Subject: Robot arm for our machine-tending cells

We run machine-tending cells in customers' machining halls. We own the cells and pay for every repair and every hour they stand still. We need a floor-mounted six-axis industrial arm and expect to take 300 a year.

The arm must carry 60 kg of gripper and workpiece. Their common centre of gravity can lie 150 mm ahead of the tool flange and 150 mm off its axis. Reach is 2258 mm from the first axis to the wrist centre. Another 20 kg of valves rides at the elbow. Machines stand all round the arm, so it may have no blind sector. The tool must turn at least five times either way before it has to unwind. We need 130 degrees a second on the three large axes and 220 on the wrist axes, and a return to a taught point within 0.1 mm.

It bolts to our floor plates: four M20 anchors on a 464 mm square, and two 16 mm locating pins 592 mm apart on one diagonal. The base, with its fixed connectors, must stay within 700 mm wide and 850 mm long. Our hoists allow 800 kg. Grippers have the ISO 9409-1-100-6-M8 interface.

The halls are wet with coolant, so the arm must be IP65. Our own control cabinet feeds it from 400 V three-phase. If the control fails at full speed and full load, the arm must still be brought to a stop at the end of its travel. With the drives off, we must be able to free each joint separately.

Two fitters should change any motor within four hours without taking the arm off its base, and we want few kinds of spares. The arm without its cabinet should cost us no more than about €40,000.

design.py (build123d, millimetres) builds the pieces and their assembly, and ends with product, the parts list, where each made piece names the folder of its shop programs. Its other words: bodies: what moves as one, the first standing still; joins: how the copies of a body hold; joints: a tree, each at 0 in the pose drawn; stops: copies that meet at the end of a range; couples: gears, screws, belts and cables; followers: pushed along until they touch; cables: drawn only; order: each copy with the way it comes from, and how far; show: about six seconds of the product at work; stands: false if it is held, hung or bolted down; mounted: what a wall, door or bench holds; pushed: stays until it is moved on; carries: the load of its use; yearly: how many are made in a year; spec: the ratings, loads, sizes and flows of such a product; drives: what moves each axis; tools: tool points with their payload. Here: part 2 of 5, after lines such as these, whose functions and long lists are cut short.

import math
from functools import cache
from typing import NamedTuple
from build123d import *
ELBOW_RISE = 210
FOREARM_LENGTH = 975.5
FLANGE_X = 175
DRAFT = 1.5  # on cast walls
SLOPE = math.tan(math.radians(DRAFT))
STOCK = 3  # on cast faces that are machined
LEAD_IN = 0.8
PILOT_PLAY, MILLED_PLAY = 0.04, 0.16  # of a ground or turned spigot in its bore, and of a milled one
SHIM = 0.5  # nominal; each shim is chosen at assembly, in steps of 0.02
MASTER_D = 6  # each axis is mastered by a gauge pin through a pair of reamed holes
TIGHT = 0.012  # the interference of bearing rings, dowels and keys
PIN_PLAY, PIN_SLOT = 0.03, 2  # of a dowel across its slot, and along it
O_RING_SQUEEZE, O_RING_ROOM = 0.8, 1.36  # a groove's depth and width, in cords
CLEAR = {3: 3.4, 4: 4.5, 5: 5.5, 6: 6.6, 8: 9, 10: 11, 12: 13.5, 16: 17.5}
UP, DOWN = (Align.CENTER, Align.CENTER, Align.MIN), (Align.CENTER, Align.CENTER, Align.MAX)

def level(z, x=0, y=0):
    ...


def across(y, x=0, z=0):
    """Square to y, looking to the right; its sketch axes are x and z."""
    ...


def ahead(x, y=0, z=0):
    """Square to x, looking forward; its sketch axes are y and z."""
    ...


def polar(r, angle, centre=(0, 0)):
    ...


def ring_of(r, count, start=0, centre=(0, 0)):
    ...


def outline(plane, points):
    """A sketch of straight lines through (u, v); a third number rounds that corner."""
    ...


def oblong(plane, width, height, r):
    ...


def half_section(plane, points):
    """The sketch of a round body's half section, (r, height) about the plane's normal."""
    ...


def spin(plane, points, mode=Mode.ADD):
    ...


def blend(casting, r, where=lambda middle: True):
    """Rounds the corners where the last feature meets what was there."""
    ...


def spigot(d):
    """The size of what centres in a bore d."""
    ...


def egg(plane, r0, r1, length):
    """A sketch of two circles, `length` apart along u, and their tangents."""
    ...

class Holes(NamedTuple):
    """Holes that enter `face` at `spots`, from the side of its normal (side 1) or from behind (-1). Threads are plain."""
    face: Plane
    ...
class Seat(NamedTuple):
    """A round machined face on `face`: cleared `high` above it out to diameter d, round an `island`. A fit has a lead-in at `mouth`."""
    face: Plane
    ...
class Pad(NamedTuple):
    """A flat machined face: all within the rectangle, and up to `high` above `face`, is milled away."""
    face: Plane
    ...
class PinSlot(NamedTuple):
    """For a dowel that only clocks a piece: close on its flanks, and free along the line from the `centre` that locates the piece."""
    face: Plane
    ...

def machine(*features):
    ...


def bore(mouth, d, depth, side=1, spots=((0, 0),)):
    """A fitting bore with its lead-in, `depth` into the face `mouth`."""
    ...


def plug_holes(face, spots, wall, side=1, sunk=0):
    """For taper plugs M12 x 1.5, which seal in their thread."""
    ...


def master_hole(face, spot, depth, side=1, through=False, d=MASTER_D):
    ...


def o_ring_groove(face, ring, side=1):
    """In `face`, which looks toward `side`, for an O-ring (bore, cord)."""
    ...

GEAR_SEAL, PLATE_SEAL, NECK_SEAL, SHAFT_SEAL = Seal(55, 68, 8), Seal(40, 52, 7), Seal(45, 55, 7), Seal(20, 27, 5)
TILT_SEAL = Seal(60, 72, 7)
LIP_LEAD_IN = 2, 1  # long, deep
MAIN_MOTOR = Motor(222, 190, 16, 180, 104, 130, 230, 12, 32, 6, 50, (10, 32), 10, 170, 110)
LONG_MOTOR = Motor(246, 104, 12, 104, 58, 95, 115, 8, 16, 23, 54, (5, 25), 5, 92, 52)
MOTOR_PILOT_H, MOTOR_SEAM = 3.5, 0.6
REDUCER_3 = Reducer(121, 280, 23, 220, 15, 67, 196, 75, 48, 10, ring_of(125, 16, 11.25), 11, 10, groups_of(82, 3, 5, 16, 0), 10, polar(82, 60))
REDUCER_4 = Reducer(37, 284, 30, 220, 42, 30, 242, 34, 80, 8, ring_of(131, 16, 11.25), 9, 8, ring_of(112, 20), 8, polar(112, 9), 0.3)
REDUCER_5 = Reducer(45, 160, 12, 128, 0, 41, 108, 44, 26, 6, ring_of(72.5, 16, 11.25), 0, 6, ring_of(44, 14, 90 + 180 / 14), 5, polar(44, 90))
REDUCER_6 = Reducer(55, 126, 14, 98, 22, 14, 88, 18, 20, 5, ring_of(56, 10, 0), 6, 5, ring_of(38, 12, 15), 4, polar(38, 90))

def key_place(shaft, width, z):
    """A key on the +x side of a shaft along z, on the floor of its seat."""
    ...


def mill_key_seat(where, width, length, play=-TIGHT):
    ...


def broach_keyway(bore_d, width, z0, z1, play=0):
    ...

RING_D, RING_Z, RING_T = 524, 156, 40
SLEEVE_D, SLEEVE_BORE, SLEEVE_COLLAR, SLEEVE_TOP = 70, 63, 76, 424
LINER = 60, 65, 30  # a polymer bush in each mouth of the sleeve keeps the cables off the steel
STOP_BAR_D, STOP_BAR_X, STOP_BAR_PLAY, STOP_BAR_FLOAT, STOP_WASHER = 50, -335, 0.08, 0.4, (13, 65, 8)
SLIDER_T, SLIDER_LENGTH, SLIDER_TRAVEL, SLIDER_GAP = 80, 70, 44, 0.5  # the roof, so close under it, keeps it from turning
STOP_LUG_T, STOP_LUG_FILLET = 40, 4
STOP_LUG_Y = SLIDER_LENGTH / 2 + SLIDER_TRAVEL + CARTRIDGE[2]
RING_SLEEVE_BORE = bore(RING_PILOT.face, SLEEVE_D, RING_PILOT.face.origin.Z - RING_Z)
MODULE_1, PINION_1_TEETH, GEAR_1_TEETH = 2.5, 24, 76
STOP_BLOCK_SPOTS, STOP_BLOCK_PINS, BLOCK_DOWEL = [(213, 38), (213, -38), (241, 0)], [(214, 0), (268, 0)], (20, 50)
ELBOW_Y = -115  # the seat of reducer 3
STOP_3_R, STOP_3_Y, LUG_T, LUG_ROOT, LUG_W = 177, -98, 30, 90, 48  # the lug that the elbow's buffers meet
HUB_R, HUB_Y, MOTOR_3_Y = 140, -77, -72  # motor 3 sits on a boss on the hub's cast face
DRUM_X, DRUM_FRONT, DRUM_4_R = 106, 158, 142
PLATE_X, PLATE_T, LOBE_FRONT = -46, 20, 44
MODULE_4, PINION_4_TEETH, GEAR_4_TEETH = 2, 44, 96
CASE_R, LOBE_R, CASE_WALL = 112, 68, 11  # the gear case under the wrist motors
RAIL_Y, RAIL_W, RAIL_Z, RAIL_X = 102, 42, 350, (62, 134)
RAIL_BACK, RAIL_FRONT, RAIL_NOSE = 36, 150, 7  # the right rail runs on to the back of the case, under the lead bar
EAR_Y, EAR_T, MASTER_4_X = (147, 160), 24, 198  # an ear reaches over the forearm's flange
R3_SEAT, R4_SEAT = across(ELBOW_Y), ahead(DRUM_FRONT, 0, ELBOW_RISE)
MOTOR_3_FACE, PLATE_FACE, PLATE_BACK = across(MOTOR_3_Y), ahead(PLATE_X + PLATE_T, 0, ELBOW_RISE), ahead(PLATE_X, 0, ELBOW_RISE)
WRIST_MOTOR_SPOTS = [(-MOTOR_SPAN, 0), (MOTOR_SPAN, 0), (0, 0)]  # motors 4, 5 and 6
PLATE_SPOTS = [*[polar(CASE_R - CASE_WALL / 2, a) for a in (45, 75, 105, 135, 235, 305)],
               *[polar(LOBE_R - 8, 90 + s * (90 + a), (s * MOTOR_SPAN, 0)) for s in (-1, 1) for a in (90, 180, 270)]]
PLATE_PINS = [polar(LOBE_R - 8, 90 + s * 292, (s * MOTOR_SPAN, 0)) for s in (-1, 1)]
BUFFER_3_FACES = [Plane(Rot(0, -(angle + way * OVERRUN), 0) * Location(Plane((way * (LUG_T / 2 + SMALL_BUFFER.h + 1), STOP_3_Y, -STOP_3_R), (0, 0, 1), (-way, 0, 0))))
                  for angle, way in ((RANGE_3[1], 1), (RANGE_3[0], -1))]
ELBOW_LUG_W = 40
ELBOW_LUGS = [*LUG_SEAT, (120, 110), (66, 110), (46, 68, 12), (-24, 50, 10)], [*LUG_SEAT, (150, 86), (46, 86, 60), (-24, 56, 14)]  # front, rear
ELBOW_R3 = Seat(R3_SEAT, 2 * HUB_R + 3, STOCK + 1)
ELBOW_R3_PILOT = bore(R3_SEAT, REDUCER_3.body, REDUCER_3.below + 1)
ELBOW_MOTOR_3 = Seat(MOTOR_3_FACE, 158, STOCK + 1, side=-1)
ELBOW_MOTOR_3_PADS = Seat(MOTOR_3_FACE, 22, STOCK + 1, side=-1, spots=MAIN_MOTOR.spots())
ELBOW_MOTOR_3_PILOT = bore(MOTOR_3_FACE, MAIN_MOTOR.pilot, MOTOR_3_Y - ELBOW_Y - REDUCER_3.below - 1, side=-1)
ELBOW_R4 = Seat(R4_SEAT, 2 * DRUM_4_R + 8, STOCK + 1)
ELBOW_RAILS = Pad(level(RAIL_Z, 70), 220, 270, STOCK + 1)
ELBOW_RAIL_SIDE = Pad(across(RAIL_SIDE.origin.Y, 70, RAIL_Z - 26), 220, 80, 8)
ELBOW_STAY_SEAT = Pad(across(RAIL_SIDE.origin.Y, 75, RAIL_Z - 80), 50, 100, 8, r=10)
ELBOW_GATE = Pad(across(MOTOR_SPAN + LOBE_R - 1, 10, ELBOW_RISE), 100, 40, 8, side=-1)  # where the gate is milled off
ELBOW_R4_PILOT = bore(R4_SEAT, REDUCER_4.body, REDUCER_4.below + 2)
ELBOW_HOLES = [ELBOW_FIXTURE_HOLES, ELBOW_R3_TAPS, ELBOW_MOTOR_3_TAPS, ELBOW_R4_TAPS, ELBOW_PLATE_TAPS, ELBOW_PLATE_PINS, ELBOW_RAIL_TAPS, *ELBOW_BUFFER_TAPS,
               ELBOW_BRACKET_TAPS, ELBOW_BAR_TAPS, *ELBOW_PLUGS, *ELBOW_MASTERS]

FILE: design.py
def gear_case(plane, middle, lobe):
    """The sketch of the wrist gears' case: a lobe for each pinion beside the large gears."""
    with BuildSketch(mode=Mode.PRIVATE) as case:
        Circle(middle)
        with Locations(*WRIST_MOTOR_SPOTS[:2]):
            Circle(lobe)
        fillet([v for v in case.vertices() if abs(v.Y) > 1], 14)
    return plane * case.sketch.face()


@cache
def elbow_skin():
    back = PLATE_X + PLATE_T - STOCK
    with BuildPart() as skin:
        spin(R3_SEAT, [(0, STOCK), (HUB_R, STOCK), (HUB_R, ELBOW_Y - HUB_Y, 5), (0, ELBOW_Y - HUB_Y)])
        with BuildSketch(across(HUB_Y - 1)):
            Circle(ELBOW_MOTOR_3.d / 2 - 1)
            with Locations(*MAIN_MOTOR.spots()):
                Circle(10)
        extrude(amount=HUB_Y - 1 - MOTOR_3_Y - STOCK)
        for face, side in zip(BUFFER_3_FACES, ELBOW_LUGS):
            with BuildPart(mode=Mode.PRIVATE) as lug:
                extrude(outline(Plane(face.origin, face.x_dir, face.y_dir), side), ELBOW_LUG_W / 2, both=True)
                fillet(lug.edges().group_by(Axis.Y)[-1], 3)
            add(lug.part)
        with Locations(ahead(back + 1, 0, ELBOW_RISE)):
            Cylinder(CASE_R + 3, 200, align=DOWN, mode=Mode.SUBTRACT)
        # A saddle joins the hub to the whole length of the case; a belly over motor 3 and a gusset ahead of it take the side load.
        extrude(outline(R3_SEAT.offset(-2), [(back + 4, 0), (137, -20), (150, 130), (150, 180), (back + 4, 180)]), ELBOW_Y - HUB_Y + 2)
        belly = MAIN_MOTOR.flange / 2 + 4
        extrude(outline(ahead(back + 4), [(HUB_Y - 2, belly), (0, belly), (0, belly + 6), (HUB_Y - 2, 150)]), DRUM_X - back)
        gusset = lambda y, low: outline(across(y), [(DRUM_X + 2, 112), (DRUM_X + 5, low, 10), (138, low, 10), (142, 112)])
        loft([gusset(HUB_Y - 2, -5), gusset(45, 80)])
        with BuildPart(mode=Mode.PRIVATE) as case:
            extrude(gear_case(ahead(back, 0, ELBOW_RISE), CASE_R, LOBE_R), LOBE_FRONT - back)
            ridge = [(back - 1, ELBOW_RISE - 120), (LOBE_FRONT - 120 * SLOPE, ELBOW_RISE - 120), (LOBE_FRONT, ELBOW_RISE),
                     (LOBE_FRONT - 120 * SLOPE, ELBOW_RISE + 120), (back - 1, ELBOW_RISE + 120)]
            extrude(outline(across(250), ridge), 500, mode=Mode.INTERSECT)
        add(case.part)
        spin(ahead(0, 0, ELBOW_RISE),
             [(0, 20), (CASE_R - 0.5, 20), (CASE_R - 0.5, DRUM_X - 3, 8), (DRUM_4_R, DRUM_X, 6), (DRUM_4_R, DRUM_FRONT + STOCK), (0, DRUM_FRONT + STOCK)])
        for y, start in (-RAIL_Y, back + 8), (RAIL_Y, RAIL_BACK):
            with BuildPart(mode=Mode.PRIVATE) as rail:
                with BuildSketch(level(RAIL_Z + STOCK, (start + RAIL_FRONT) / 2, y)):
                    RectangleRounded(RAIL_FRONT - start, RAIL_W + 3, 6)
                extrude(amount=ELBOW_RISE - RAIL_Z - STOCK, taper=-DRAFT)
                split(bisect_by=Plane((RAIL_FRONT - RAIL_NOSE, y, RAIL_Z), z_dir=(2, 0, 1)), keep=Keep.BOTTOM)
            add(rail.part)
        rib = lambda z, inner, t: outline(level(z), [(RAIL_BACK + 10 - t, inner, 3), (RAIL_BACK + 10 + t, inner, 3), (RAIL_BACK + 10 + t, RAIL_Y), (RAIL_BACK + 10 - t, RAIL_Y)])
        loft([rib(RAIL_Z - 80, -50, 8), rib(RAIL_Z - 4, 45, 5)])
        ear = [(DRUM_X + 8, DRUM_4_R - 6), (DRUM_FRONT - 10, DRUM_4_R - 6), (DRUM_FRONT - 4, EAR_Y[0]), (MASTER_4_X + 6.5, EAR_Y[0]), (MASTER_4_X + 6.5, EAR_Y[1], 3),
               (DRUM_X + 30, EAR_Y[1], 12)]
        extrude(outline(level(ELBOW_RISE), ear), EAR_T / 2, both=True, taper=DRAFT)
        split(bisect_by=ahead(STOP_3_R + 28), keep=Keep.BOTTOM)
    return skin.part


@cache
def elbow_room():
    with BuildPart() as room:
        extrude(gear_case(PLATE_FACE.offset(-10), CASE_R - CASE_WALL, LOBE_R - 16), LOBE_FRONT - 11 - PLATE_X - PLATE_T + 10)
        r = REDUCER_4.body / 2 - STOCK
        spin(ahead(0, 0, ELBOW_RISE),
             [(0, 20), (CASE_R - CASE_WALL - 1, 20), (CASE_R - CASE_WALL - 1, DRUM_X + 4), (r, DRUM_X + 11), (r, DRUM_FRONT + 10), (0, DRUM_FRONT + 10)])
        seat, pilot, deep = REDUCER_3.body / 2 - STOCK, MAIN_MOTOR.pilot / 2 - STOCK, ELBOW_Y - MOTOR_3_Y
        spin(R3_SEAT, [(0, 10), (seat, 10), (seat, -REDUCER_3.below - 2), (pilot, -REDUCER_3.below - 2), (pilot, deep - 10), (0, deep - 10)])
    return room.part


def make_elbow_housing():
    with BuildPart() as housing:
        add(elbow_skin())
        add(elbow_room(), mode=Mode.SUBTRACT)
        machine(ELBOW_R3, ELBOW_R3_PILOT, ELBOW_MOTOR_3, ELBOW_MOTOR_3_PADS, ELBOW_MOTOR_3_PILOT, ELBOW_R4, ELBOW_R4_PILOT)
        extrude(gear_case(PLATE_FACE, CASE_R + 2, LOBE_R + 2), -STOCK - 1, mode=Mode.SUBTRACT)
        machine(ELBOW_RAILS, ELBOW_RAIL_SIDE, ELBOW_STAY_SEAT, ELBOW_GATE, *ELBOW_HOLES)
    return housing.part


# ---------------------------------------------------------------- forearm
ROOT_X, ROOT_FRONT, ROOT_R = DRUM_FRONT + REDUCER_4.flange_t + 1.5, 213, 140
NECK_LENGTH, COLLAR_R, COLLAR_T = 135, 62.5, 17  # the wrist's centre to the forearm's tip
TIP_X = FOREARM_LENGTH - NECK_LENGTH
CONE = [(88, ROOT_FRONT + 13), (80, 275), (66, 420), (56, 540), (52.5, 625)]  # radius, x
FOREARM_WALL = 8
FLUTE_X, FLUTE_R, FLUTE_SPOTS = 640, 6.5, ring_of(53, 12, 15)
NECK_BORE, SPIGOT_H, TIP_BORE = 62, 5, 56
TIP_PIN = polar(48, 90)
COLLAR_STOCK, WRIST_WASHER = 1.5, (12, 1.6)
CARRIER_4_FACE = ahead(DRUM_FRONT + REDUCER_4.face)

FOREARM_BACK = Seat(ahead(ROOT_X), 2 * ROOT_R + 10, STOCK + 1, side=-1)
FOREARM_PILOT = bore(ahead(ROOT_X), REDUCER_4.carrier, CARRIER_4_FACE.origin.X - ROOT_X, side=-1)
FOREARM_TIP = Seat(ahead(TIP_X), 2 * COLLAR_R + 10, SPIGOT_H + STOCK + 1, island=NECK_BORE - MILLED_PLAY, mouth=SPIGOT_H)
FOREARM_SPIGOT = Seat(ahead(TIP_X + SPIGOT_H), NECK_BORE + 12, STOCK + 1)
FOREARM_SCREW_FACE = Seat(ahead(ROOT_FRONT), 2 * ROOT_R + 10, 8, island=198)
FOREARM_COLLAR_BACK = Seat(ahead(TIP_X - COLLAR_T), 2 * COLLAR_R + 10, 4, island=92, side=-1)  # under the washers of the wrist's screws
FOREARM_MASTER = master_hole(across(ROOT_R), (MASTER_4_X, 0), 8, side=-1)
FOREARM_BORE = Seat(ahead(TIP_X - 12), TIP_BORE, 12 + SPIGOT_H + 1)
FOREARM_TELL_TALE = plug_holes(Plane((CONE[1][1], 0, -CONE[1][0]), (0, 1, 0), (0.13, 0, -1)), [(0, 0)], FOREARM_WALL + 1)  # oil behind it shows a worn seal
FOREARM_ROOT_SCREWS = Holes(ahead(ROOT_FRONT), REDUCER_4.out_spots, CLEAR[8], ROOT_FRONT - CARRIER_4_FACE.origin.X, through=True)
FOREARM_TIP_SCREWS = Holes(ahead(TIP_X), FLUTE_SPOTS, CLEAR[6], COLLAR_T, through=True)
# The root's dowel is pressed into the forearm, whose flange lies on the anvil, and clocks it in the carrier with play: no press bears on the reducer's bearings.
FOREARM_PINS = [Holes(CARRIER_4_FACE, [REDUCER_4.pin_spot], REDUCER_4.pin - TIGHT, 12, "ream", side=-1), Holes(ahead(TIP_X), [TIP_PIN], 6.1, 9)]


@cache
def forearm_skin():
    r, collar = CONE[-1][0], TIP_X - COLLAR_T - COLLAR_STOCK
    with BuildPart() as skin:
        with BuildSketch(Plane((0, 0, 0), (0, 1, 0), (0, 0, -1))):
            with BuildLine():
                Spline(*CONE, tangents=((-0.2, 1), (0, 1)))
                FilletPolyline((r, CONE[-1][1]), (r, collar), (COLLAR_R, collar), (COLLAR_R, TIP_X + STOCK), radius=1.5)
                Polyline((COLLAR_R, TIP_X + STOCK), (NECK_BORE / 2 + STOCK, TIP_X + STOCK), (NECK_BORE / 2 + STOCK, TIP_X + SPIGOT_H + 2),
                         (0, TIP_X + SPIGOT_H + 2), (0, ROOT_X - 2), (ROOT_R, ROOT_X - 2))
                FilletPolyline((ROOT_R, ROOT_X - 2), (ROOT_R, ROOT_FRONT + 1.5), (CONE[0][0] + 8, ROOT_FRONT + 5), radius=3)
                TangentArc(CONE[0], (CONE[0][0] + 8, ROOT_FRONT + 5), tangent=(0.2, -1))
            make_face()
        revolve(axis=Axis.X)
    return skin.part


@cache
def forearm_room():
    inside = [(r - FOREARM_WALL, x) for r, x in CONE[:-1]]
    neck, mouth = CONE[-1][0] - FLUTE_R - FOREARM_WALL - 1, TIP_BORE / 2 - 2
    with BuildPart() as room:
        with BuildSketch(Plane((0, 0, 0), (0, 1, 0), (0, 0, -1))):
            with BuildLine():
                Spline(*inside, (neck, FLUTE_X), tangents=((-0.2, 1), (0, 1)))
                Polyline((neck, FLUTE_X), (neck, TIP_X - 28), (mouth + 2.5, TIP_X - 12), (mouth, TIP_X - 8), (mouth, TIP_X + 50), (0, TIP_X + 50),
                         (0, ROOT_X - 60), (inside[0][0] + 4, ROOT_X - 60), (inside[0][0] + 4, ROOT_X + 12), inside[0])
            make_face()
        revolve(axis=Axis.X)
    return room.part


@cache
def forearm_flutes():
    """Twelve flutes, which let a key reach the wrist's screws."""
    collar = TIP_X - COLLAR_T - COLLAR_STOCK
    with BuildPart() as flutes:
        for y, z in FLUTE_SPOTS:
            spin(ahead(0, y, z), [(0, FLUTE_X), (1, FLUTE_X), (FLUTE_R, FLUTE_X + 40), (FLUTE_R, collar), (0, collar)])
    return flutes.part


def make_forearm():
    with BuildPart() as forearm:
        add(forearm_skin())
        add([forearm_room(), forearm_flutes()], mode=Mode.SUBTRACT)
        machine(FOREARM_BACK, FOREARM_PILOT, FOREARM_SCREW_FACE, FOREARM_SPIGOT, FOREARM_TIP, FOREARM_BORE, FOREARM_ROOT_SCREWS, FOREARM_TIP_SCREWS,
                FOREARM_COLLAR_BACK, FOREARM_MASTER, FOREARM_TELL_TALE, *FOREARM_PINS)
    return forearm.part


# ---------------------------------------------------------------- wrist, about its centre
NECK_R, HEAD_R, WRIST_FLANGE_T = 40, 42, 18  # beyond its range, axis 5 stops with its nose on this flange's chamfer
NECK_RING = 72, 2  # O-ring: bore, cord
SLEEVE_SEAT_Y, CARRIER_5_Y, LOBE_Y = -43, 60, (62, 92)
CROSS_BORE, CROSS_FLOOR_Y = 64, -32
SLEEVE_SPIGOT, SLEEVE_JOURNAL, SLEEVE_SPOTS = 40, 60, ring_of(25, 6, 30)
NECK_STEP_X, SEAL_CARRIER_T = 36, 10
FRONT_BEARING_X = NECK_STEP_X + SEAL_CARRIER_T
LOBE_5_R, NOSE_R, NOSE_X = 81, 65, 140
SLEEVE_BOSS_R = SLEEVE_JOURNAL / 2 + 6  # it closes the sleeve's recess all round
GAUGE_ANGLE, GAUGE_R, GAUGE_Y, MASTER_5_R, MASTER_6_X = 110, 91, (66, 91), 85, 121  # the boss on the lobe; its hole meets the wrist body's with axis 5 at -70
CHEEK_5_Y, CHEEK_5_R = (-45.5, -66), (50, 41)
MODULE_6, SPUR_TEETH = 1.5, 28
IDLER_X = MODULE_6 * SPUR_TEETH
SIDE_X = 2 * IDLER_X
R5_SEAT, R6_SEAT = across(LOBE_Y[1] + REDUCER_5.flange_t), ahead(NOSE_X)
COVER_FACE = across(CHEEK_5_Y[1])
COVER_SPOTS = [*[polar(CHEEK_5_R[0] - 5.5, a) for a in (90, 150, 210, 270)], (IDLER_X + 4, 39.5), (IDLER_X + 4, -39.5),
               *[polar(CHEEK_5_R[1] - 5.5, a, (SIDE_X, 0)) for a in (-45, 45)]]
COVER_PINS = [(5.5 - CHEEK_5_R[0], 0), (SIDE_X + CHEEK_5_R[1] - 5.5, 0)]  # they keep the idler at its distance

WRIST_BACK = Seat(ahead(-NECK_LENGTH), 2 * COLLAR_R + 10, STOCK + 2, side=-1)
WRIST_NECK_BORE = bore(ahead(-NECK_LENGTH), NECK_BORE, NECK_LENGTH - NECK_STEP_X, side=-1)
WRIST_GROOVE = o_ring_groove(ahead(-NECK_LENGTH), NECK_RING, -1)
WRIST_BEVEL_WAY = Seat(ahead(-10), 59.2, NECK_STEP_X - 9, side=-1)
WRIST_LEFT = Seat(across(CARRIER_5_Y), 124, STOCK + 2, side=-1)
WRIST_CROSS_BORE = bore(across(CARRIER_5_Y), CROSS_BORE, CARRIER_5_Y - CROSS_FLOOR_Y, side=-1)
WRIST_RIGHT = Seat(across(SLEEVE_SEAT_Y), 104, STOCK + 2)
WRIST_SLEEVE_BORE = bore(across(SLEEVE_SEAT_Y), SLEEVE_SPIGOT, CROSS_FLOOR_Y - SLEEVE_SEAT_Y + 1)
WRIST_TIP_TAPS = Holes(ahead(-NECK_LENGTH), FLUTE_SPOTS, 6, WRIST_FLANGE_T, "tap", side=-1, through=True)
WRIST_TIP_PIN = Holes(ahead(-NECK_LENGTH), [TIP_PIN], 6 - TIGHT, 9, "ream", side=-1)
WRIST_CARRIER_TAPS = Holes(across(CARRIER_5_Y), REDUCER_5.out_spots, 6, 13, "tap", side=-1)
WRIST_CARRIER_PIN = Holes(across(CARRIER_5_Y), [REDUCER_5.pin_spot], 5.03, 8, "ream", side=-1)
WRIST_SLEEVE_TAPS = Holes(across(SLEEVE_SEAT_Y), SLEEVE_SPOTS, 4, CROSS_FLOOR_Y - SLEEVE_SEAT_Y, "tap", through=True)
WRIST_PLUG = plug_holes(ahead(HEAD_R), [(0, 0)], HEAD_R - CROSS_BORE / 2 + 1)
WRIST_MASTER = master_hole(across(CARRIER_5_Y - 4), (-MASTER_5_R, 0), 12, side=-1)
WRIST_HOLES = [WRIST_TIP_TAPS, WRIST_TIP_PIN, WRIST_CARRIER_TAPS, WRIST_CARRIER_PIN, WRIST_SLEEVE_TAPS, WRIST_PLUG, WRIST_MASTER]


@cache
def wrist_skin():
    back, front = -NECK_LENGTH - STOCK, WRIST_FLANGE_T - NECK_LENGTH
    with BuildPart() as skin:
        spin(Plane.YZ, [(0, back), (COLLAR_R, back), (COLLAR_R, front - 5), (COLLAR_R - 7.5, front), (NECK_R, front + 1, 7), (NECK_R, 0), (0, 0)])
        left, right = -CARRIER_5_Y - STOCK, -SLEEVE_SEAT_Y + STOCK
        spin(Plane.XZ, [(0, left), (54, left), (54, left + 22, 3), (HEAD_R, left + 27, 3), (HEAD_R, right), (0, right)])
        blend(skin, 2)
        ribs = [(front - 2, -56), (-62, -42), (-20, -36), (-20, 56), (-70, 52, 90), (front - 2, 56)]
        extrude(outline(Plane.XY, ribs), 8, both=True, taper=10)
        with BuildSketch(ahead(front - 2)) as root:
            RectangleRounded(22, 98, 8)
        with BuildSketch(ahead(-48)) as tip:
            RectangleRounded(40, 72, 12)
        loft([root.sketch, tip.sketch])
        blend(skin, 3)
    return skin.part


@cache
def wrist_room():
    with BuildPart() as room:
        spin(Plane.YZ, [(0, -NECK_LENGTH - 35), (NECK_BORE / 2 - 3.5, -NECK_LENGTH - 35), (NECK_BORE / 2 - 3.5, 0), (0, 0)])
        spin(Plane.XZ, [(0, -CARRIER_5_Y - 35), (CROSS_BORE / 2 - STOCK, -CARRIER_5_Y - 35), (CROSS_BORE / 2 - STOCK, -CROSS_FLOOR_Y - STOCK),
                        (SLEEVE_SPIGOT / 2 - STOCK, -CROSS_FLOOR_Y - 2), (SLEEVE_SPIGOT / 2 - STOCK, 75), (0, 75)])
    return room.part


def make_wrist_body():
    with BuildPart() as body:
        add(wrist_skin())
        add(wrist_room(), mode=Mode.SUBTRACT)
        machine(WRIST_BACK, WRIST_GROOVE, WRIST_NECK_BORE, WRIST_BEVEL_WAY, WRIST_LEFT, WRIST_CROSS_BORE, WRIST_RIGHT, WRIST_SLEEVE_BORE, *WRIST_HOLES)
    return body.part


TILT_LEFT = Pad(across(LOBE_Y[1]), 200, 190, STOCK + 2, side=-1)
TILT_LOBE_BORE = bore(across(LOBE_Y[1]), REDUCER_5.body, LOBE_Y[1] - LOBE_Y[0] + 0.5, side=-1)
TILT_RIGHT = Pad(COVER_FACE.shift_origin((40, CHEEK_5_Y[1], 0)), 200, 110, STOCK + 2)
TILT_BEARING_BORE = bore(COVER_FACE, 78, 10)
TILT_SEAL_BORE = bore(TILT_BEARING_BORE.face, TILT_SEAL.outer, TILT_SEAL.high + 1)
TILT_SEAL_SHOULDER = Seat(across(CHEEK_5_Y[0] + 1), 66, CHEEK_5_Y[0] - CHEEK_5_Y[1])
TILT_SLEEVE_RECESS = Seat(across(SLEEVE_SEAT_Y, SIDE_X), SLEEVE_JOURNAL + 1, SLEEVE_SEAT_Y - CHEEK_5_Y[1] + 1)
TILT_SLEEVE_BORE = bore(across(SLEEVE_SEAT_Y, SIDE_X), SLEEVE_SPIGOT, 21 - SLEEVE_SEAT_Y)
TILT_FRONT = Seat(R6_SEAT, 2 * NOSE_R + 10, STOCK + 2)
TILT_NOSE_BORE = bore(R6_SEAT, REDUCER_6.body, REDUCER_6.below + 0.5)
TILT_BEVEL_WAY = Seat(ahead(SIDE_X), 42, NOSE_X - SIDE_X)
TILT_LOBE_TAPS = Holes(across(LOBE_Y[1]), REDUCER_5.case_spots, 6, 17, "tap", side=-1)
TILT_COVER_TAPS = Holes(COVER_FACE, COVER_SPOTS, 4, 10, "tap")
TILT_SLEEVE_TAPS = Holes(across(SLEEVE_SEAT_Y, SIDE_X), SLEEVE_SPOTS, 4, 11, "tap")
TILT_NOSE_TAPS = Holes(R6_SEAT, REDUCER_6.case_spots, 5, 10, "tap")
TILT_COVER_PINS = Holes(COVER_FACE, COVER_PINS, 4 - TIGHT, 6, "ream")
TILT_PLUGS = [plug_holes(level(side * 47), [(SIDE_X + 2, 8)], 28, side, sunk=8) for side in (1, -1)]
TILT_MASTERS = (master_hole(across(GAUGE_Y[1]), polar(MASTER_5_R, GAUGE_ANGLE), GAUGE_Y[1] - GAUGE_Y[0], side=-1, through=True),
                master_hole(across(NOSE_R), (MASTER_6_X, 0), 6, side=-1))  # the gauge in this one enters the flange's notch at zero
TILT_HOLES = [TILT_LOBE_TAPS, TILT_COVER_TAPS, TILT_COVER_PINS, TILT_SLEEVE_TAPS, TILT_NOSE_TAPS, *TILT_PLUGS, *TILT_MASTERS]


@cache
def tilt_skin():
    with BuildPart() as skin:
        extrude(egg(across(CHEEK_5_Y[0] + 1), *CHEEK_5_R, SIDE_X), 30)
        inner, outer = CHEEK_5_Y[0] + 0.5, CHEEK_5_Y[1] - STOCK - 0.5
        extrude(outline(Plane.XY, [(-70, inner), (-70, outer), (150, outer), (150, inner)]), 70, both=True, taper=DRAFT, mode=Mode.INTERSECT)
        bridge = lambda y, tip, half: outline(across(y),
                                              [(57, -9, 8), (57 + (half - 9) * 0.68, -half, 12), (tip, -half + 4, 8), (tip + 1.5, 0), (tip, half - 4, 8),
                                               (57 + (half - 9) * 0.68, half, 12), (57, 9, 8)])
        loft([bridge(-52, 116, 39), bridge(46, 116, 43), bridge(LOBE_Y[1] - 4, 92, 30)], ruled=True)
        spin(across(0, SIDE_X), [(0, 22), (20, 23), (SLEEVE_BOSS_R, 34, 3), (SLEEVE_BOSS_R, 50), (0, 50)])
        spin(Plane.XZ, [(0, -LOBE_Y[1] - STOCK), (LOBE_5_R, -LOBE_Y[1] - STOCK), (LOBE_5_R, -LOBE_Y[0] - 4.5, 4), (58, -LOBE_Y[0] + 0.5),
                        (0, -LOBE_Y[0] + 0.5)])
        spin(Plane.YZ, [(0, 72), (22, 74), (NOSE_R, 103, 10), (NOSE_R, NOSE_X + STOCK), (0, NOSE_X + STOCK)])
        boss = lambda r, wide, inset: oblong(Plane(Rot(0, 90 - GAUGE_ANGLE, 0) * Pos(0, sum(GAUGE_Y) / 2, r)), wide, GAUGE_Y[1] - GAUGE_Y[0] - 2 * inset, 3)
        loft([boss(LOBE_5_R - 8, 52, 0), boss(GAUGE_R, 34, 1)])
    return skin.part


@cache
def tilt_room():
    with BuildPart() as room:
        lobe, seal = REDUCER_5.body / 2 - STOCK, TILT_SEAL_SHOULDER.d / 2 - STOCK
        spin(Plane.XZ, [(0, -LOBE_Y[1] - 35), (lobe, -LOBE_Y[1] - 35), (lobe, -LOBE_Y[0] + 1), (seal, -LOBE_Y[0] + 4), (seal, -CHEEK_5_Y[1] + 35),
                        (0, -CHEEK_5_Y[1] + 35)])
        nose = REDUCER_6.body / 2 - STOCK
        spin(Plane.YZ, [(0, SIDE_X - 10), (16, SIDE_X - 10), (16, NOSE_X - REDUCER_6.below + STOCK), (nose, NOSE_X - REDUCER_6.below + STOCK),
                        (nose, NOSE_X + 40), (0, NOSE_X + 40)])
        spin(across(0, SIDE_X), [(0, -18), (17, -18), (17, -CHEEK_5_Y[1] + 35), (0, -CHEEK_5_Y[1] + 35)])
    return room.part


def make_tilt_housing():
    with BuildPart() as housing:
        add(tilt_skin())
        add(tilt_room(), mode=Mode.SUBTRACT)
        machine(TILT_LEFT, TILT_LOBE_BORE, TILT_RIGHT, TILT_BEARING_BORE, TILT_SEAL_BORE, TILT_SEAL_SHOULDER, TILT_SLEEVE_RECESS, TILT_SLEEVE_BORE, TILT_FRONT,
                TILT_NOSE_BORE, TILT_BEVEL_WAY, *TILT_HOLES)
    return housing.part


# ---------------------------------------------------------------- gears, all
PRESSURE_ANGLE = math.radians(20)
BACKLASH = 0.05  # in modules, off each gear's teeth: a mesh has 0.1, which leaves room for the quench, as the flanks are not ground after it
BEVEL_MODULE, LARGE_TEETH, SMALL_TEETH = 2, 28, 18
BEVEL_ADDENDUM, BEVEL_DEDENDUM, BEVEL_BACKLASH = 1.6, 2.1, 0.04  # stub teeth; the shims set their play and their contact; milled to size and not lapped
BEVEL_TOE = 0.8  # the toe's share of the cone distance


def half_tooth(module, teeth, r, backlash):
    """Half the angle that an involute tooth fills at radius r."""
    pitch = module * teeth / 2
    involute = lambda a: math.tan(a) - a
    return (math.pi * module / 2 - backlash) / (2 * pitch) + involute(PRESSURE_ANGLE) - involute(math.acos(min(pitch * math.cos(PRESSURE_ANGLE) / r, 1)))


def toothed(plane, module, teeth):
    """The sketch of a spur gear, with a tooth on +u."""
    pitch = module * teeth / 2
    radii = pitch - 1.25 * module, pitch, pitch + module
    flank = lambda k, side: [polar(r, 360 * k / teeth + side * math.degrees(half_tooth(module, teeth, r, BACKLASH * module))) for r in radii]
    edges = []
    for k in range(teeth):
        up, down = flank(k, -1), flank(k, 1)[::-1]
        edges += [Edge.make_three_point_arc(*up), Edge.make_line(up[-1], down[0]), Edge.make_three_point_arc(*down),
                  Edge.make_line(down[-1], flank(k + 1, -1)[0])]
    return plane * Face(Wire(edges))


def tip_r(module, teeth):
    return module * (teeth / 2 + 1)


def cut_teeth(module, teeth, z0, z1):
    gaps = level(z0) * Face(Wire.make_circle(tip_r(module, teeth) + 2)) - toothed(level(z0), module, teeth)
    extrude(gaps, z1 - z0, dir=(0, 0, 1), mode=Mode.SUBTRACT)


def on_cone(teeth, height, share=1):
    """(r, z) of a mitre gear whose apex is the origin: `height` over the pitch cone at the heel, `share` of the way out to it."""
    r = BEVEL_MODULE * teeth / 2
    return share * (r + height / math.sqrt(2)), share * (r - height / math.sqrt(2))


def bevel_flank(teeth):
    """Root, pitch and tip point of one flank of the gap on +x, at the heel."""
    virtual = teeth * math.sqrt(2)
    cone, points = BEVEL_MODULE * virtual / 2, []
    for height in -BEVEL_DEDENDUM, 0, BEVEL_ADDENDUM + 0.4:
        angle = math.pi / virtual - half_tooth(BEVEL_MODULE, virtual, cone + height, BEVEL_BACKLASH)
        r, z = on_cone(teeth, (cone + height) * math.cos(angle) - cone)
        points.append(Vector(r, (cone + height) * math.sin(angle), z))
    return points


def bevel_rim(teeth):
    """The blank from the toe's tip over the heel's tip down the back cone."""
    return [on_cone(teeth, BEVEL_ADDENDUM, BEVEL_TOE), on_cone(teeth, BEVEL_ADDENDUM), on_cone(teeth, -BEVEL_DEDENDUM - 2)]


def cut_bevel_teeth(teeth):
    def gap(share):
        left = [p * share for p in bevel_flank(teeth)]
        right = [Vector(p.X, -p.Y, p.Z) for p in left[::-1]]
        return Wire([Edge.make_three_point_arc(*left), Edge.make_line(left[-1], right[0]), Edge.make_three_point_arc(*right),
                     Edge.make_line(right[-1], left[0])])
    with PolarLocations(0, teeth):
        add(Solid.make_loft([gap(0.62), gap(1.04)], ruled=True), mode=Mode.SUBTRACT)


class Round(NamedTuple):
    """A turned piece: its outside and its bore as (r, z), z rising."""
    outside: list
    inside: list = ()

    def section(self):
        inside = self.inside or [(0, self.outside[0][1]), (0, self.outside[-1][1])]
        return half_section(Plane.XY, [*self.outside, *inside[::-1]])


def steps(*rows, edge=0.5, hollow=False):
    """A stepped outside, or bore, from rows (diameter, z from, z to), chamfered at both ends."""
    points = [p for d, z0, z1 in rows for p in ((d / 2, z0), (d / 2, z1))]
    (r0, z0), (r1, z1), out = points[0], points[-1], edge if hollow else -edge
    return [(r0 + out, z0), (r0, z0 + edge), *points[1:-1], (r1, z1 - edge), (r1 + out, z1)]


def bored(*rows, edge=0.5):
    return steps(*rows, edge=edge, hollow=True)


def eased(points, d, z, long=LEAD_IN, deep=LEAD_IN):
    """A profile with a lead-in at its corner (d, z): `long` on the round face, `deep` on the flat one."""
    k = min(range(len(points)), key=lambda i: math.dist(points[i], (d / 2, z)))
    toward = lambda r1, z1: (d / 2, z + math.copysign(long, z1 - z)) if abs(z1 - z) > abs(r1 - d / 2) else (d / 2 + math.copysign(deep, r1 - d / 2), z)
    return [*points[:k], toward(*points[k - 1]), toward(*points[k + 1]), *points[k + 1:]]


class Groove(NamedTuple):
    """For a circlip to DIN 471, or an O-ring."""
    shaft: float
    d: float
    width: float
    z: float

    def cut(self):
        spin(Plane.XY, [(self.d / 2, self.z), (self.shaft / 2 + 1, self.z), (self.shaft / 2 + 1, self.z + self.width), (self.d / 2, self.z + self.width)],
             Mode.SUBTRACT)


# axis 1
GEAR_1_Z, GEAR_1_W, PINION_1_W, INPUT_1_PILOT = 375, 25, 29, 86
GEAR_1 = Round(steps((2 * tip_r(MODULE_1, GEAR_1_TEETH), 0, GEAR_1_W)), bored((INPUT_1_PILOT, 0, GEAR_1_W)))
GEAR_1_SCREWS = Holes(level(GEAR_1_W), ring_of(50.5, 6), CLEAR[6], GEAR_1_W, through=True)

PINION_1_LENGTH = MAIN_MOTOR.reach - MAIN_MOTOR.collar + 2
PINION_1 = Round(steps((50, 0, PINION_1_LENGTH - PINION_1_W), (2 * tip_r(MODULE_1, PINION_1_TEETH), PINION_1_LENGTH - PINION_1_W, PINION_1_LENGTH)),
                 bored((MAIN_MOTOR.shaft, 0, PINION_1_LENGTH)))
CABLE_SLEEVE = Round(steps((SLEEVE_D + 0.05, 0, RING_SLEEVE_BORE.high), (SLEEVE_COLLAR - 1, RING_SLEEVE_BORE.high, RING_SLEEVE_BORE.high + 5),
                           (SLEEVE_D, RING_SLEEVE_BORE.high + 5, SLEEVE_TOP - RING_Z), edge=1),
                     bored((LINER[1], 0, LINER[2]), (SLEEVE_BORE, LINER[2], SLEEVE_TOP - RING_Z - LINER[2]),
                           (LINER[1], SLEEVE_TOP - RING_Z - LINER[2], SLEEVE_TOP - RING_Z)))

# axes 4 and 5 behind the elbow, along the forearm's line
PINION_4_X, PINION_4_LENGTH, PINION_4_W, GEAR_4_W = PLATE_X + LONG_MOTOR.collar, 46, 20, 18
GEAR_5_X, GEAR_4_X = PINION_4_X + 1, PINION_4_X + PINION_4_LENGTH - 1 - GEAR_4_W
HUB_D, HUB_KEY, INPUT_4_BORE, INPUT_4_PILOT, INPUT_4_RING = 40, (6, 20), 50, 96, (58, 2)
PINION_4 = Round(steps((2 * tip_r(MODULE_4, PINION_4_TEETH), 0, PINION_4_W), (32, PINION_4_W, PINION_4_LENGTH)), bored((LONG_MOTOR.shaft, 0, PINION_4_LENGTH)))
GEAR_4_SEAL, GEAR_4_BEARING, GEAR_4_FACE, GEAR_4_LENGTH = GEAR_SEAL.high + 1, 17, 21, 24  # the floors of its seats, and where reducer 4's input bears
GEAR_4 = Round(steps((2 * tip_r(MODULE_4, GEAR_4_TEETH), 0, GEAR_4_W), (110, GEAR_4_W, GEAR_4_LENGTH)),
               eased(bored((GEAR_SEAL.outer, 0, GEAR_4_SEAL), (52, GEAR_4_SEAL, GEAR_4_BEARING), (48.5, GEAR_4_BEARING, GEAR_4_FACE),
                           (INPUT_4_PILOT, GEAR_4_FACE, GEAR_4_LENGTH), edge=LEAD_IN), 52, GEAR_4_SEAL))
GEAR_4_SCREWS = Holes(level(0), ring_of(40, 6), CLEAR[5], GEAR_4_FACE, side=-1, through=True)
GEAR_5_BACK, GEAR_5_FRONT = PLATE_X + MOTOR_PILOT_H + 1 - GEAR_5_X, 72
GEAR_5_BEARINGS = PLATE_X + PLATE_T - 7 - GEAR_5_X, GEAR_4_X + GEAR_4_BEARING - 7.5 - GEAR_5_X
GEAR_5_TRACK = GEAR_5_BEARINGS[1] - 1  # the end of the seal's track
GEAR_5 = Round(eased(steps((HUB_D + TIGHT, GEAR_5_BACK, GEAR_5_BEARINGS[0] + 7), (43.5, GEAR_5_BEARINGS[0] + 7, 0), (2 * tip_r(MODULE_4, GEAR_4_TEETH), 0, GEAR_4_W),
                           (GEAR_SEAL.d, GEAR_4_W, GEAR_5_TRACK), (43.5, GEAR_5_TRACK, GEAR_5_BEARINGS[1]), (HUB_D + TIGHT, GEAR_5_BEARINGS[1], GEAR_5_FRONT), edge=1),
                     GEAR_SEAL.d, GEAR_5_TRACK, *LIP_LEAD_IN),
               [*bored((28, GEAR_5_BACK, GEAR_5_FRONT))[:2], (14, GEAR_5_FRONT - 8), (18, GEAR_5_FRONT)])  # the cone leads the inner shaft in
SPRING_PIN, PRESSED_LENGTH, PRESS = 5, 28, 0.03  # each long tube is pressed on to one of its hubs, and pinned there


def cross_hole(d, z):
    return Holes(ahead(d / 2, 0, z), [(0, 0)], SPRING_PIN, d, through=True)


GEAR_5_PIN_HOLE = cross_hole(HUB_D, GEAR_5_FRONT - PRESSED_LENGTH / 2)

# the wrist's shafts; z is the distance from the apex of each one's bevel
JOURNAL_D, SHAFT_END_D, BEARING_Z, SHOULDER_END_Z, SHAFT_END_Z, SPUR_W = 17, 16, (23, 60), 70, 87, 14
SHAFT_KEY, CENTRE_HOLE = (5, 12), 3
INPUT_BEARING_Z, INPUT_SHOULDER_Z = 157, 167  # the input bevel of axis 6 runs through the tube bevel, so its rear bearing, circlip and pin lie in the open


def clip_groove(shaft, d, t, z):
    """For a circlip of thickness t that holds a shim against a bearing's face at z."""
    return Groove(shaft, d, t + 0.1, z + SHIM - 0.1)


def bevel_blank(shoulder, d, end):
    """A small bevel on its journal, which steps down to d at `shoulder`."""
    rim, journal = bevel_rim(SMALL_TEETH), (JOURNAL_D + TIGHT) / 2
    return Round([*rim, (10.5, rim[-1][1]), (10.5, BEARING_Z[0] - SHIM), (journal, BEARING_Z[0] - SHIM), (journal, shoulder), *steps((d, shoulder - 0.5, end))[1:]])


SHAFT_GROOVES = clip_groove(JOURNAL_D, 16.2, 1, BEARING_Z[1] + 7), Groove(SHAFT_END_D, 15.2, 1.1, SHOULDER_END_Z + SPUR_W)
BEVEL_SHAFT = bevel_blank(SHOULDER_END_Z, SHAFT_END_D - 0.02, SHAFT_END_Z)
INPUT_BEVEL = bevel_blank(INPUT_SHOULDER_Z, SHAFT_END_D + PRESS, INPUT_SHOULDER_Z + PRESSED_LENGTH - 1)
INPUT_GROOVE = clip_groove(JOURNAL_D, 16.2, 1, INPUT_BEARING_Z + 7)
SEAL_TRACK_Z, SEAL_TRACK_LENGTH = BEARING_Z[0] + 7, 16  # a hardened ring behind the input bevel's front bearing, so the lip passes no groove
INPUT_WAIST = Groove(JOURNAL_D, 16.8, INPUT_BEARING_Z - SEAL_TRACK_Z - SEAL_TRACK_LENGTH - 2, SEAL_TRACK_Z + SEAL_TRACK_LENGTH + 1)  # both slide over it
PAIR_SEATS = (30, BEARING_Z[0], BEARING_Z[0] + 7), (26.5, BEARING_Z[0] + 7, BEARING_Z[1]), (30, BEARING_Z[1], BEARING_Z[1] + 7)  # two bearings 6903
SLEEVE_END = -CHEEK_5_Y[1] - 0.5
BEARING_SLEEVE = Round(eased(steps((37, BEARING_Z[0], -CROSS_FLOOR_Y), (SLEEVE_SPIGOT - 0.03, -CROSS_FLOOR_Y, -SLEEVE_SEAT_Y),
                                   (SLEEVE_JOURNAL + TIGHT, -SLEEVE_SEAT_Y, SLEEVE_END), (38, SLEEVE_END, BEARING_Z[1] + 7)),
                             SLEEVE_JOURNAL + TIGHT, SLEEVE_END, *LIP_LEAD_IN), bored(*PAIR_SEATS))
SLEEVE_SCREWS = Holes(level(SLEEVE_END), SLEEVE_SPOTS, CLEAR[4], SLEEVE_END + SLEEVE_SEAT_Y, sink=(7.5, 6.5), through=True)
REAR_BEARING_X, TUBE_BEVEL_END, TUBE_KEY_Z = NECK_LENGTH - SPIGOT_H - 12 - SHIM, 166, 152
HUB_GROOVE = clip_groove(HUB_D, 37.5, 1.75, REAR_BEARING_X + 12)
LARGE_FRONT, LARGE_BACK = bevel_rim(LARGE_TEETH)[0][1], bevel_rim(LARGE_TEETH)[-1][1]
COLLAR_END, SHAFT_SEAL_Z = FRONT_BEARING_X - SHIM, SEAL_TRACK_Z + SHAFT_SEAL.high + 2
TUBE_BEVEL = Round(eased([*bevel_rim(LARGE_TEETH), (NECK_SEAL.d / 2, LARGE_BACK), (NECK_SEAL.d / 2, COLLAR_END), *steps((HUB_D, COLLAR_END - 0.5, TUBE_BEVEL_END))[1:]],
                         NECK_SEAL.d, COLLAR_END, 2, 0.7),
                   eased(bored((30 - TIGHT, LARGE_FRONT, SEAL_TRACK_Z), (SHAFT_SEAL.outer, SEAL_TRACK_Z, SHAFT_SEAL_Z), (24, SHAFT_SEAL_Z, 95),
                               (27.5, 95, INPUT_BEARING_Z), (30, INPUT_BEARING_Z, TUBE_BEVEL_END)), SHAFT_SEAL.outer, SEAL_TRACK_Z, 1, 0.4))
NECK_SEAL_SEAT, CARRIER_RING = NECK_SEAL.high + 0.5, (59, 1.5)  # the seal carrier lies ahead of the front bearing, and its O-ring closes the neck's bore
SEAL_CARRIER = Round(steps((spigot(NECK_BORE), 0, SEAL_CARRIER_T), edge=0.3),
                     bored((NECK_SEAL.outer, 0, NECK_SEAL_SEAT), (49, NECK_SEAL_SEAT, SEAL_CARRIER_T - 1), (56.5, SEAL_CARRIER_T - 1, SEAL_CARRIER_T)))
SEAL_CARRIER_GROOVE = Groove(NECK_BORE, NECK_BORE - 2 * O_RING_SQUEEZE * CARRIER_RING[1], 2, 6)
SPACER_LENGTH = REAR_BEARING_X - FRONT_BEARING_X - 12
INNER_SPACER = Round(steps((45, 0, SPACER_LENGTH), edge=0.3), bored((HUB_D + 0.2, 0, SPACER_LENGTH), edge=0.3))
OUTER_SPACER = Round(steps((NECK_BORE - 0.2, 0, SPACER_LENGTH), edge=0.3), bored((56.5, 0, SPACER_LENGTH), edge=0.3))
TILT_BEVEL_END, TILT_KEY, FLANGE_BEVEL_END, FLANGE_SHAFT_D, FLANGE_KEY = 46 - SHIM, (5, 16), 33 - SHIM, 12, (4, 10)
TILT_BEVEL = Round([*bevel_rim(LARGE_TEETH), *steps((30, LARGE_BACK - 0.5, TILT_BEVEL_END))[1:]], bored((SHAFT_END_D, LARGE_FRONT, TILT_BEVEL_END)))
SMALL_FRONT, SMALL_BACK = bevel_rim(SMALL_TEETH)[0][1], bevel_rim(SMALL_TEETH)[-1][1]
FLANGE_BEVEL = Round([*bevel_rim(SMALL_TEETH), *steps((24, SMALL_BACK - 0.5, FLANGE_BEVEL_END))[1:]], bored((FLANGE_SHAFT_D, SMALL_FRONT, FLANGE_BEVEL_END)))
SPUR_GEAR = Round(steps((2 * tip_r(MODULE_6, SPUR_TEETH), 0, SPUR_W), edge=0.3), bored((SHAFT_END_D, 0, SPUR_W), edge=0.2))
IDLER_GEAR = SPUR_GEAR._replace(inside=bored((14 - 2 * TIGHT, 0, SPUR_W), edge=0.3))
IDLER_PLAY, COVER_H, COVER_FLANGE_T, COVER_ROOM = 0.3, 36, 6, 24
IDLER_BOSS = SHOULDER_END_Z + SPUR_W + IDLER_PLAY / 2 + CHEEK_5_Y[1]  # over the cover's joint face
IDLER_PIN = Round(steps((18, -3, 0), (10, 0, SPUR_W + IDLER_PLAY), (8 + 2 * TIGHT, SPUR_W + IDLER_PLAY, SPUR_W + IDLER_PLAY + 11)))
END_FLOAT, KEY_PLAY, SLOT_FLARE, TUBE_SOCKET = 0.6, 0.02, 2.5, 34  # at the sliding end of both tubes


class Tube(NamedTuple):
    """A long tube, pressed and pinned on to a hub at z = 0. Its other end slides over a hub, whose key enters a flared slot."""
    d: float
    wall: float
    length: float
    pressed: float
    sliding: float
    key: float
    slot: float

    def sockets(self):
        return [bore(level(0), self.pressed, PRESSED_LENGTH, side=-1), bore(level(self.length), self.sliding, TUBE_SOCKET)]

    def pin_hole(self):
        return cross_hole(self.d, PRESSED_LENGTH / 2)

    def slot_floor(self):
        return Plane((self.d / 2 - self.wall - 3, 0, self.length), (0, 0, 1), (1, 0, 0))

    def solid(self):
        half = (self.key + KEY_PLAY) / 2
        with BuildPart() as tube:
            Cylinder(self.d / 2, self.length, align=UP)
            Cylinder(self.d / 2 - self.wall, self.length, align=UP, mode=Mode.SUBTRACT)
            machine(*self.sockets(), self.pin_hole())
            mill_key_seat(Location(self.slot_floor()), self.key, 2 * self.slot, play=KEY_PLAY)
            extrude(outline(self.slot_floor(), [(-SLOT_FLARE, -half), (0, -half - SLOT_FLARE), (0, half + SLOT_FLARE), (-SLOT_FLARE, half)]), 2 * self.key,
                    mode=Mode.SUBTRACT)
        return tube.part


DRIVE_TUBE_X = GEAR_5_X + GEAR_5_FRONT - PRESSED_LENGTH
DRIVE_TUBE = Tube(45, 3, FOREARM_LENGTH - TUBE_KEY_Z + HUB_KEY[1] / 2 + 4 - DRIVE_TUBE_X, HUB_D + TIGHT - PRESS, HUB_D + 0.06, HUB_KEY[0], HUB_KEY[1] + 4 + END_FLOAT)
INNER_SHAFT_Z = INPUT_SHOULDER_Z - LEAD_IN + (JOURNAL_D - SHAFT_END_D) / 2  # its lead-in meets the input bevel's shoulder
INNER_SHAFT = Tube(25, 5, FOREARM_LENGTH - INNER_SHAFT_Z - PINION_4_X - END_FLOAT, SHAFT_END_D, SHAFT_END_D + 0.03, LONG_MOTOR.key[0], 29)
INPUT_PIN_HOLE = cross_hole(SHAFT_END_D, INNER_SHAFT_Z + PRESSED_LENGTH / 2)


def make_centre_gear():
    with BuildPart() as gear:
        revolve(GEAR_1.section(), Axis.Z)
        cut_teeth(MODULE_1, GEAR_1_TEETH, 0, GEAR_1_W)
        machine(GEAR_1_SCREWS)
    return gear.part


def make_turret_pinion():
    with BuildPart() as pinion:
        revolve(PINION_1.section(), Axis.Z)
        cut_teeth(MODULE_1, PINION_1_TEETH, PINION_1_LENGTH - PINION_1_W, PINION_1_LENGTH)
        broach_keyway(MAIN_MOTOR.shaft, MAIN_MOTOR.key[0], 0, PINION_1_LENGTH)
    return pinion.part


def make_wrist_pinion():
    with BuildPart() as pinion:
        revolve(PINION_4.section(), Axis.Z)
        cut_teeth(MODULE_4, PINION_4_TEETH, 0, PINION_4_W)
        broach_keyway(LONG_MOTOR.shaft, LONG_MOTOR.key[0], 0, PINION_4_LENGTH)
    return pinion.part


def make_roll_gear():
    with BuildPart() as gear:
        revolve(GEAR_4.section(), Axis.Z)
        cut_teeth(MODULE_4, GEAR_4_TEETH, 0, GEAR_4_W)
        machine(GEAR_4_SCREWS)
    return gear.part


def make_tube_gear():
    with BuildPart() as gear:
        revolve(GEAR_5.section(), Axis.Z)
        cut_teeth(MODULE_4, GEAR_4_TEETH, 0, GEAR_4_W)
        machine(GEAR_5_PIN_HOLE)
    return gear.part


def make_tube_bevel():
    with BuildPart() as gear:
        revolve(TUBE_BEVEL.section(), Axis.Z)
        cut_bevel_teeth(LARGE_TEETH)
        HUB_GROOVE.cut()
        mill_key_seat(key_place(HUB_D, HUB_KEY[0], TUBE_KEY_Z), *HUB_KEY)
    return gear.part


def make_tilt_bevel():
    with BuildPart() as gear:
        revolve(TILT_BEVEL.section(), Axis.Z)
        cut_bevel_teeth(LARGE_TEETH)
        broach_keyway(SHAFT_END_D, TILT_KEY[0], LARGE_FRONT, TILT_BEVEL_END)
    return gear.part


def make_bevel_shaft():
    with BuildPart() as shaft:
        revolve(BEVEL_SHAFT.section(), Axis.Z)
        cut_bevel_teeth(SMALL_TEETH)
        for groove in SHAFT_GROOVES:
            groove.cut()
        mill_key_seat(key_place(SHAFT_END_D, SHAFT_KEY[0], SHOULDER_END_Z + SPUR_W / 2), *SHAFT_KEY)
        with Locations(level(SHAFT_END_Z)):
            Cone(0, CENTRE_HOLE / math.sqrt(3), CENTRE_HOLE, align=DOWN, mode=Mode.SUBTRACT)
    return shaft.part


def make_input_bevel():
    with BuildPart() as shaft:
        revolve(INPUT_BEVEL.section(), Axis.Z)
        cut_bevel_teeth(SMALL_TEETH)
        INPUT_WAIST.cut()
        INPUT_GROOVE.cut()
        machine(INPUT_PIN_HOLE)
        with Locations(level(INPUT_BEVEL.outside[-1][1])):
            Cone(0, CENTRE_HOLE / math.sqrt(3), CENTRE_HOLE, align=DOWN, mode=Mode.SUBTRACT)
    return shaft.part


def make_flange_bevel():
    with BuildPart() as gear:
        revolve(FLANGE_BEVEL.section(), Axis.Z)
        cut_bevel_teeth(SMALL_TEETH)
        broach_keyway(FLANGE_SHAFT_D, FLANGE_KEY[0], SMALL_FRONT, FLANGE_BEVEL_END)
    return gear.part


def make_spur_gear():
    with BuildPart() as gear:
        revolve(SPUR_GEAR.section(), Axis.Z)
        cut_teeth(MODULE_6, SPUR_TEETH, 0, SPUR_W)
        broach_keyway(SHAFT_END_D, SHAFT_KEY[0], 0, SPUR_W)
    return gear.part


def make_idler_gear():
    with BuildPart() as gear:
        revolve(IDLER_GEAR.section(), Axis.Z)
        cut_teeth(MODULE_6, SPUR_TEETH, 0, SPUR_W)
    return gear.part


# ---------------------------------------------------------------- shafts, sleeves and spacers, all
def make_idler_pin():
    with BuildPart() as pin:
        revolve(IDLER_PIN.section(), Axis.Z)
    return pin.part


def make_cable_sleeve():
    with BuildPart() as sleeve:
        revolve(CABLE_SLEEVE.section(), Axis.Z)
    return sleeve.part


def make_bearing_sleeve():
    with BuildPart() as sleeve:
        revolve(BEARING_SLEEVE.section(), Axis.Z)
        machine(SLEEVE_SCREWS)
    return sleeve.part


def make_seal_carrier():
    with BuildPart() as carrier:
        revolve(SEAL_CARRIER.section(), Axis.Z)
        SEAL_CARRIER_GROOVE.cut()
    return carrier.part


def make_inner_spacer():
    with BuildPart() as spacer:
        revolve(INNER_SPACER.section(), Axis.Z)
    return spacer.part


def make_outer_spacer():
    with BuildPart() as spacer:
        revolve(OUTER_SPACER.section(), Axis.Z)
    return spacer.part


def make_drive_tube():
    return DRIVE_TUBE.solid()


def make_inner_shaft():
    return INNER_SHAFT.solid()


# ---------------------------------------------------------------- plates, covers and the tool flange
PLATE_PILOTS = [bore(level(0), LONG_MOTOR.pilot, PLATE_T, side=-1, spots=WRIST_MOTOR_SPOTS[:2]), bore(level(0), LONG_MOTOR.pilot, MOTOR_PILOT_H + 0.5, side=-1)]
PLATE_BEARING = bore(level(PLATE_T), 52 - TIGHT, 7)
PLATE_SEAL_SEAT = bore(PLATE_PILOTS[1].face, PLATE_SEAL.outer, PLATE_SEAL.high, side=-1)
PLATE_SHAFT_WAY = Seat(level(-1), 48.5, PLATE_T)
PLATE_SCREWS = Holes(level(0), PLATE_SPOTS, CLEAR[5], PLATE_T, sink=(9.5, 6), side=-1, through=True)
PLATE_MOTOR_TAPS = Holes(level(0), [p for centre in WRIST_MOTOR_SPOTS for p in LONG_MOTOR.spots(centre)], 8, PLATE_T, "tap", side=-1, through=True)
PLATE_PIN_HOLE = Holes(level(PLATE_T), PLATE_PINS[:1], 6 + PIN_PLAY, 10, "ream")
PLATE_PIN_SLOT = PinSlot(level(PLATE_T), PLATE_PINS[1], PLATE_PINS[0], 6, 10)

CAP_H, CAP_RIM, CAP_ROOM = 11, 64, 1
WRIST_CAP = Round([(LOBE_5_R - 0.5, 0), (LOBE_5_R, 0.5), (LOBE_5_R, CAP_H - 2), (LOBE_5_R - 2, CAP_H)],
                  [(CAP_RIM - 2, 0), (CAP_RIM - 2, CAP_ROOM), (0, CAP_ROOM), (0, CAP_H)])
CAP_SCREWS = Holes(level(CAP_H), REDUCER_5.case_spots, CLEAR[6], CAP_H, sink=(11, 7), through=True)
CAP_PLUGS = plug_holes(level(CAP_H), ring_of(30, 2, 45), CAP_H - CAP_ROOM)  # grease from the wrist body's plug leaves here, through reducer 5
COVER_DOME, COVER_POCKET, COVER_EDGE = (40, 31), (35.5, 26.5), 8
COVER_SCREWS = Holes(level(COVER_FLANGE_T), COVER_SPOTS, CLEAR[4], COVER_FLANGE_T, through=True)
COVER_PIN_HOLE = Holes(level(IDLER_BOSS), [(IDLER_X, 0)], 8, 12, "ream", side=-1)
COVER_DOWEL_HOLES = Holes(level(COVER_FLANGE_T), COVER_PINS, 4.03, COVER_FLANGE_T, "ream", through=True)
COVER_PLUGS = plug_holes(level(COVER_H), [(IDLER_X + side * 26, 0) for side in (-1, 1)], COVER_H - COVER_ROOM)

FLANGE_BACK = NOSE_X + REDUCER_6.flange_t + 1
FLANGE_T, FLANGE_RECESS = FLANGE_X - FLANGE_BACK, REDUCER_6.face - REDUCER_6.flange_t - 1
TOOL_FLANGE = Round(steps((125, 0, FLANGE_T), edge=1),
                    bored((REDUCER_6.carrier, 0, FLANGE_RECESS), (40, FLANGE_RECESS, FLANGE_T - 6), (63, FLANGE_T - 6, FLANGE_T)))  # ISO 9409-1-100-6-M8
FLANGE_TAPS = Holes(level(FLANGE_T), ring_of(50, 6, 30), 8, FLANGE_T, "tap", through=True)
FLANGE_PIN = Holes(level(FLANGE_T), [polar(50, 0)], 8, 10, "ream")
FLANGE_SCREWS = Holes(level(FLANGE_T), REDUCER_6.out_spots, CLEAR[5], FLANGE_T - FLANGE_RECESS, sink=(9.5, 6), through=True)
FLANGE_CLOCK = Holes(level(FLANGE_RECESS), [REDUCER_6.pin_spot], 4.1, 6, side=-1)
FLANGE_NOTCH = Seat(level(0), MASTER_D, FLANGE_T, spots=[(62, 0)])

BLOCK_H, NOSE_AT, NOSE_ROUND, BLOCK_TAPER = 59, 270, 20, math.radians(8)  # the slider's tongue has the same taper, so in a crash the nose bears
BLOCK_APEX = NOSE_AT + NOSE_ROUND / math.sin(BLOCK_TAPER)
BLOCK_SIDE = [(198, 55, 6), (228, 55, 6), (228, (BLOCK_APEX - 228) * math.tan(BLOCK_TAPER), 8)]  # from axis 1 outward
BLOCK_SCREWS = Holes(level(-BLOCK_H), STOP_BLOCK_SPOTS, CLEAR[12], BLOCK_H, sink=(20, 14), side=-1, through=True)
BLOCK_PIN_HOLES = Holes(level(0), STOP_BLOCK_PINS, BLOCK_DOWEL[0] + 0.03, BLOCK_DOWEL[1] / 2 + 1, "ream")
SLIDER_BACK, SLIDER_FRONT, TONGUE_TIP, TONGUE_HALF = -40, 39, 90, 18  # from the bar toward axis 1; the tongue at its root
SLIDER_SIDE = [(SLIDER_BACK, SLIDER_LENGTH / 2, 4), (SLIDER_FRONT, SLIDER_LENGTH / 2, 4), (SLIDER_FRONT, TONGUE_HALF, 8),
               (TONGUE_TIP, TONGUE_HALF - (TONGUE_TIP - SLIDER_FRONT) * math.tan(BLOCK_TAPER), 8)]
SLIDER_BORES = [bore(across(-side * SLIDER_LENGTH / 2), STOP_BAR_D, SLIDER_LENGTH, side) for side in (1, -1)]
STOP_BAR_HALF = STOP_LUG_Y + STOP_LUG_T + STOP_BAR_FLOAT / 2
STOP_BAR_ENDS = [Seat(level(side * (STOP_BAR_HALF - 2)), STOP_BAR_D + 4, 3, island=STOP_BAR_D, mouth=2, side=side) for side in (1, -1)]
STOP_BAR_TAPS = [Holes(level(side * STOP_BAR_HALF), [(0, 0)], 12, 26, "tap", side=side) for side in (1, -1)]

# The base is open to the floor, so a terminal box closes the back of the connector panel
TUB, TUB_WALL, TUB_FLANGE_T, TUB_DEPTH, TUB_FLOOR_T = (180, 168), 6, 8, 60, 6
GASKET_WAY, GASKET_W, GASKET_T, GASKET_GROOVE = (188, 176, 14), 6, 2, (10, 1.6)  # the middle line; the groove's width and depth
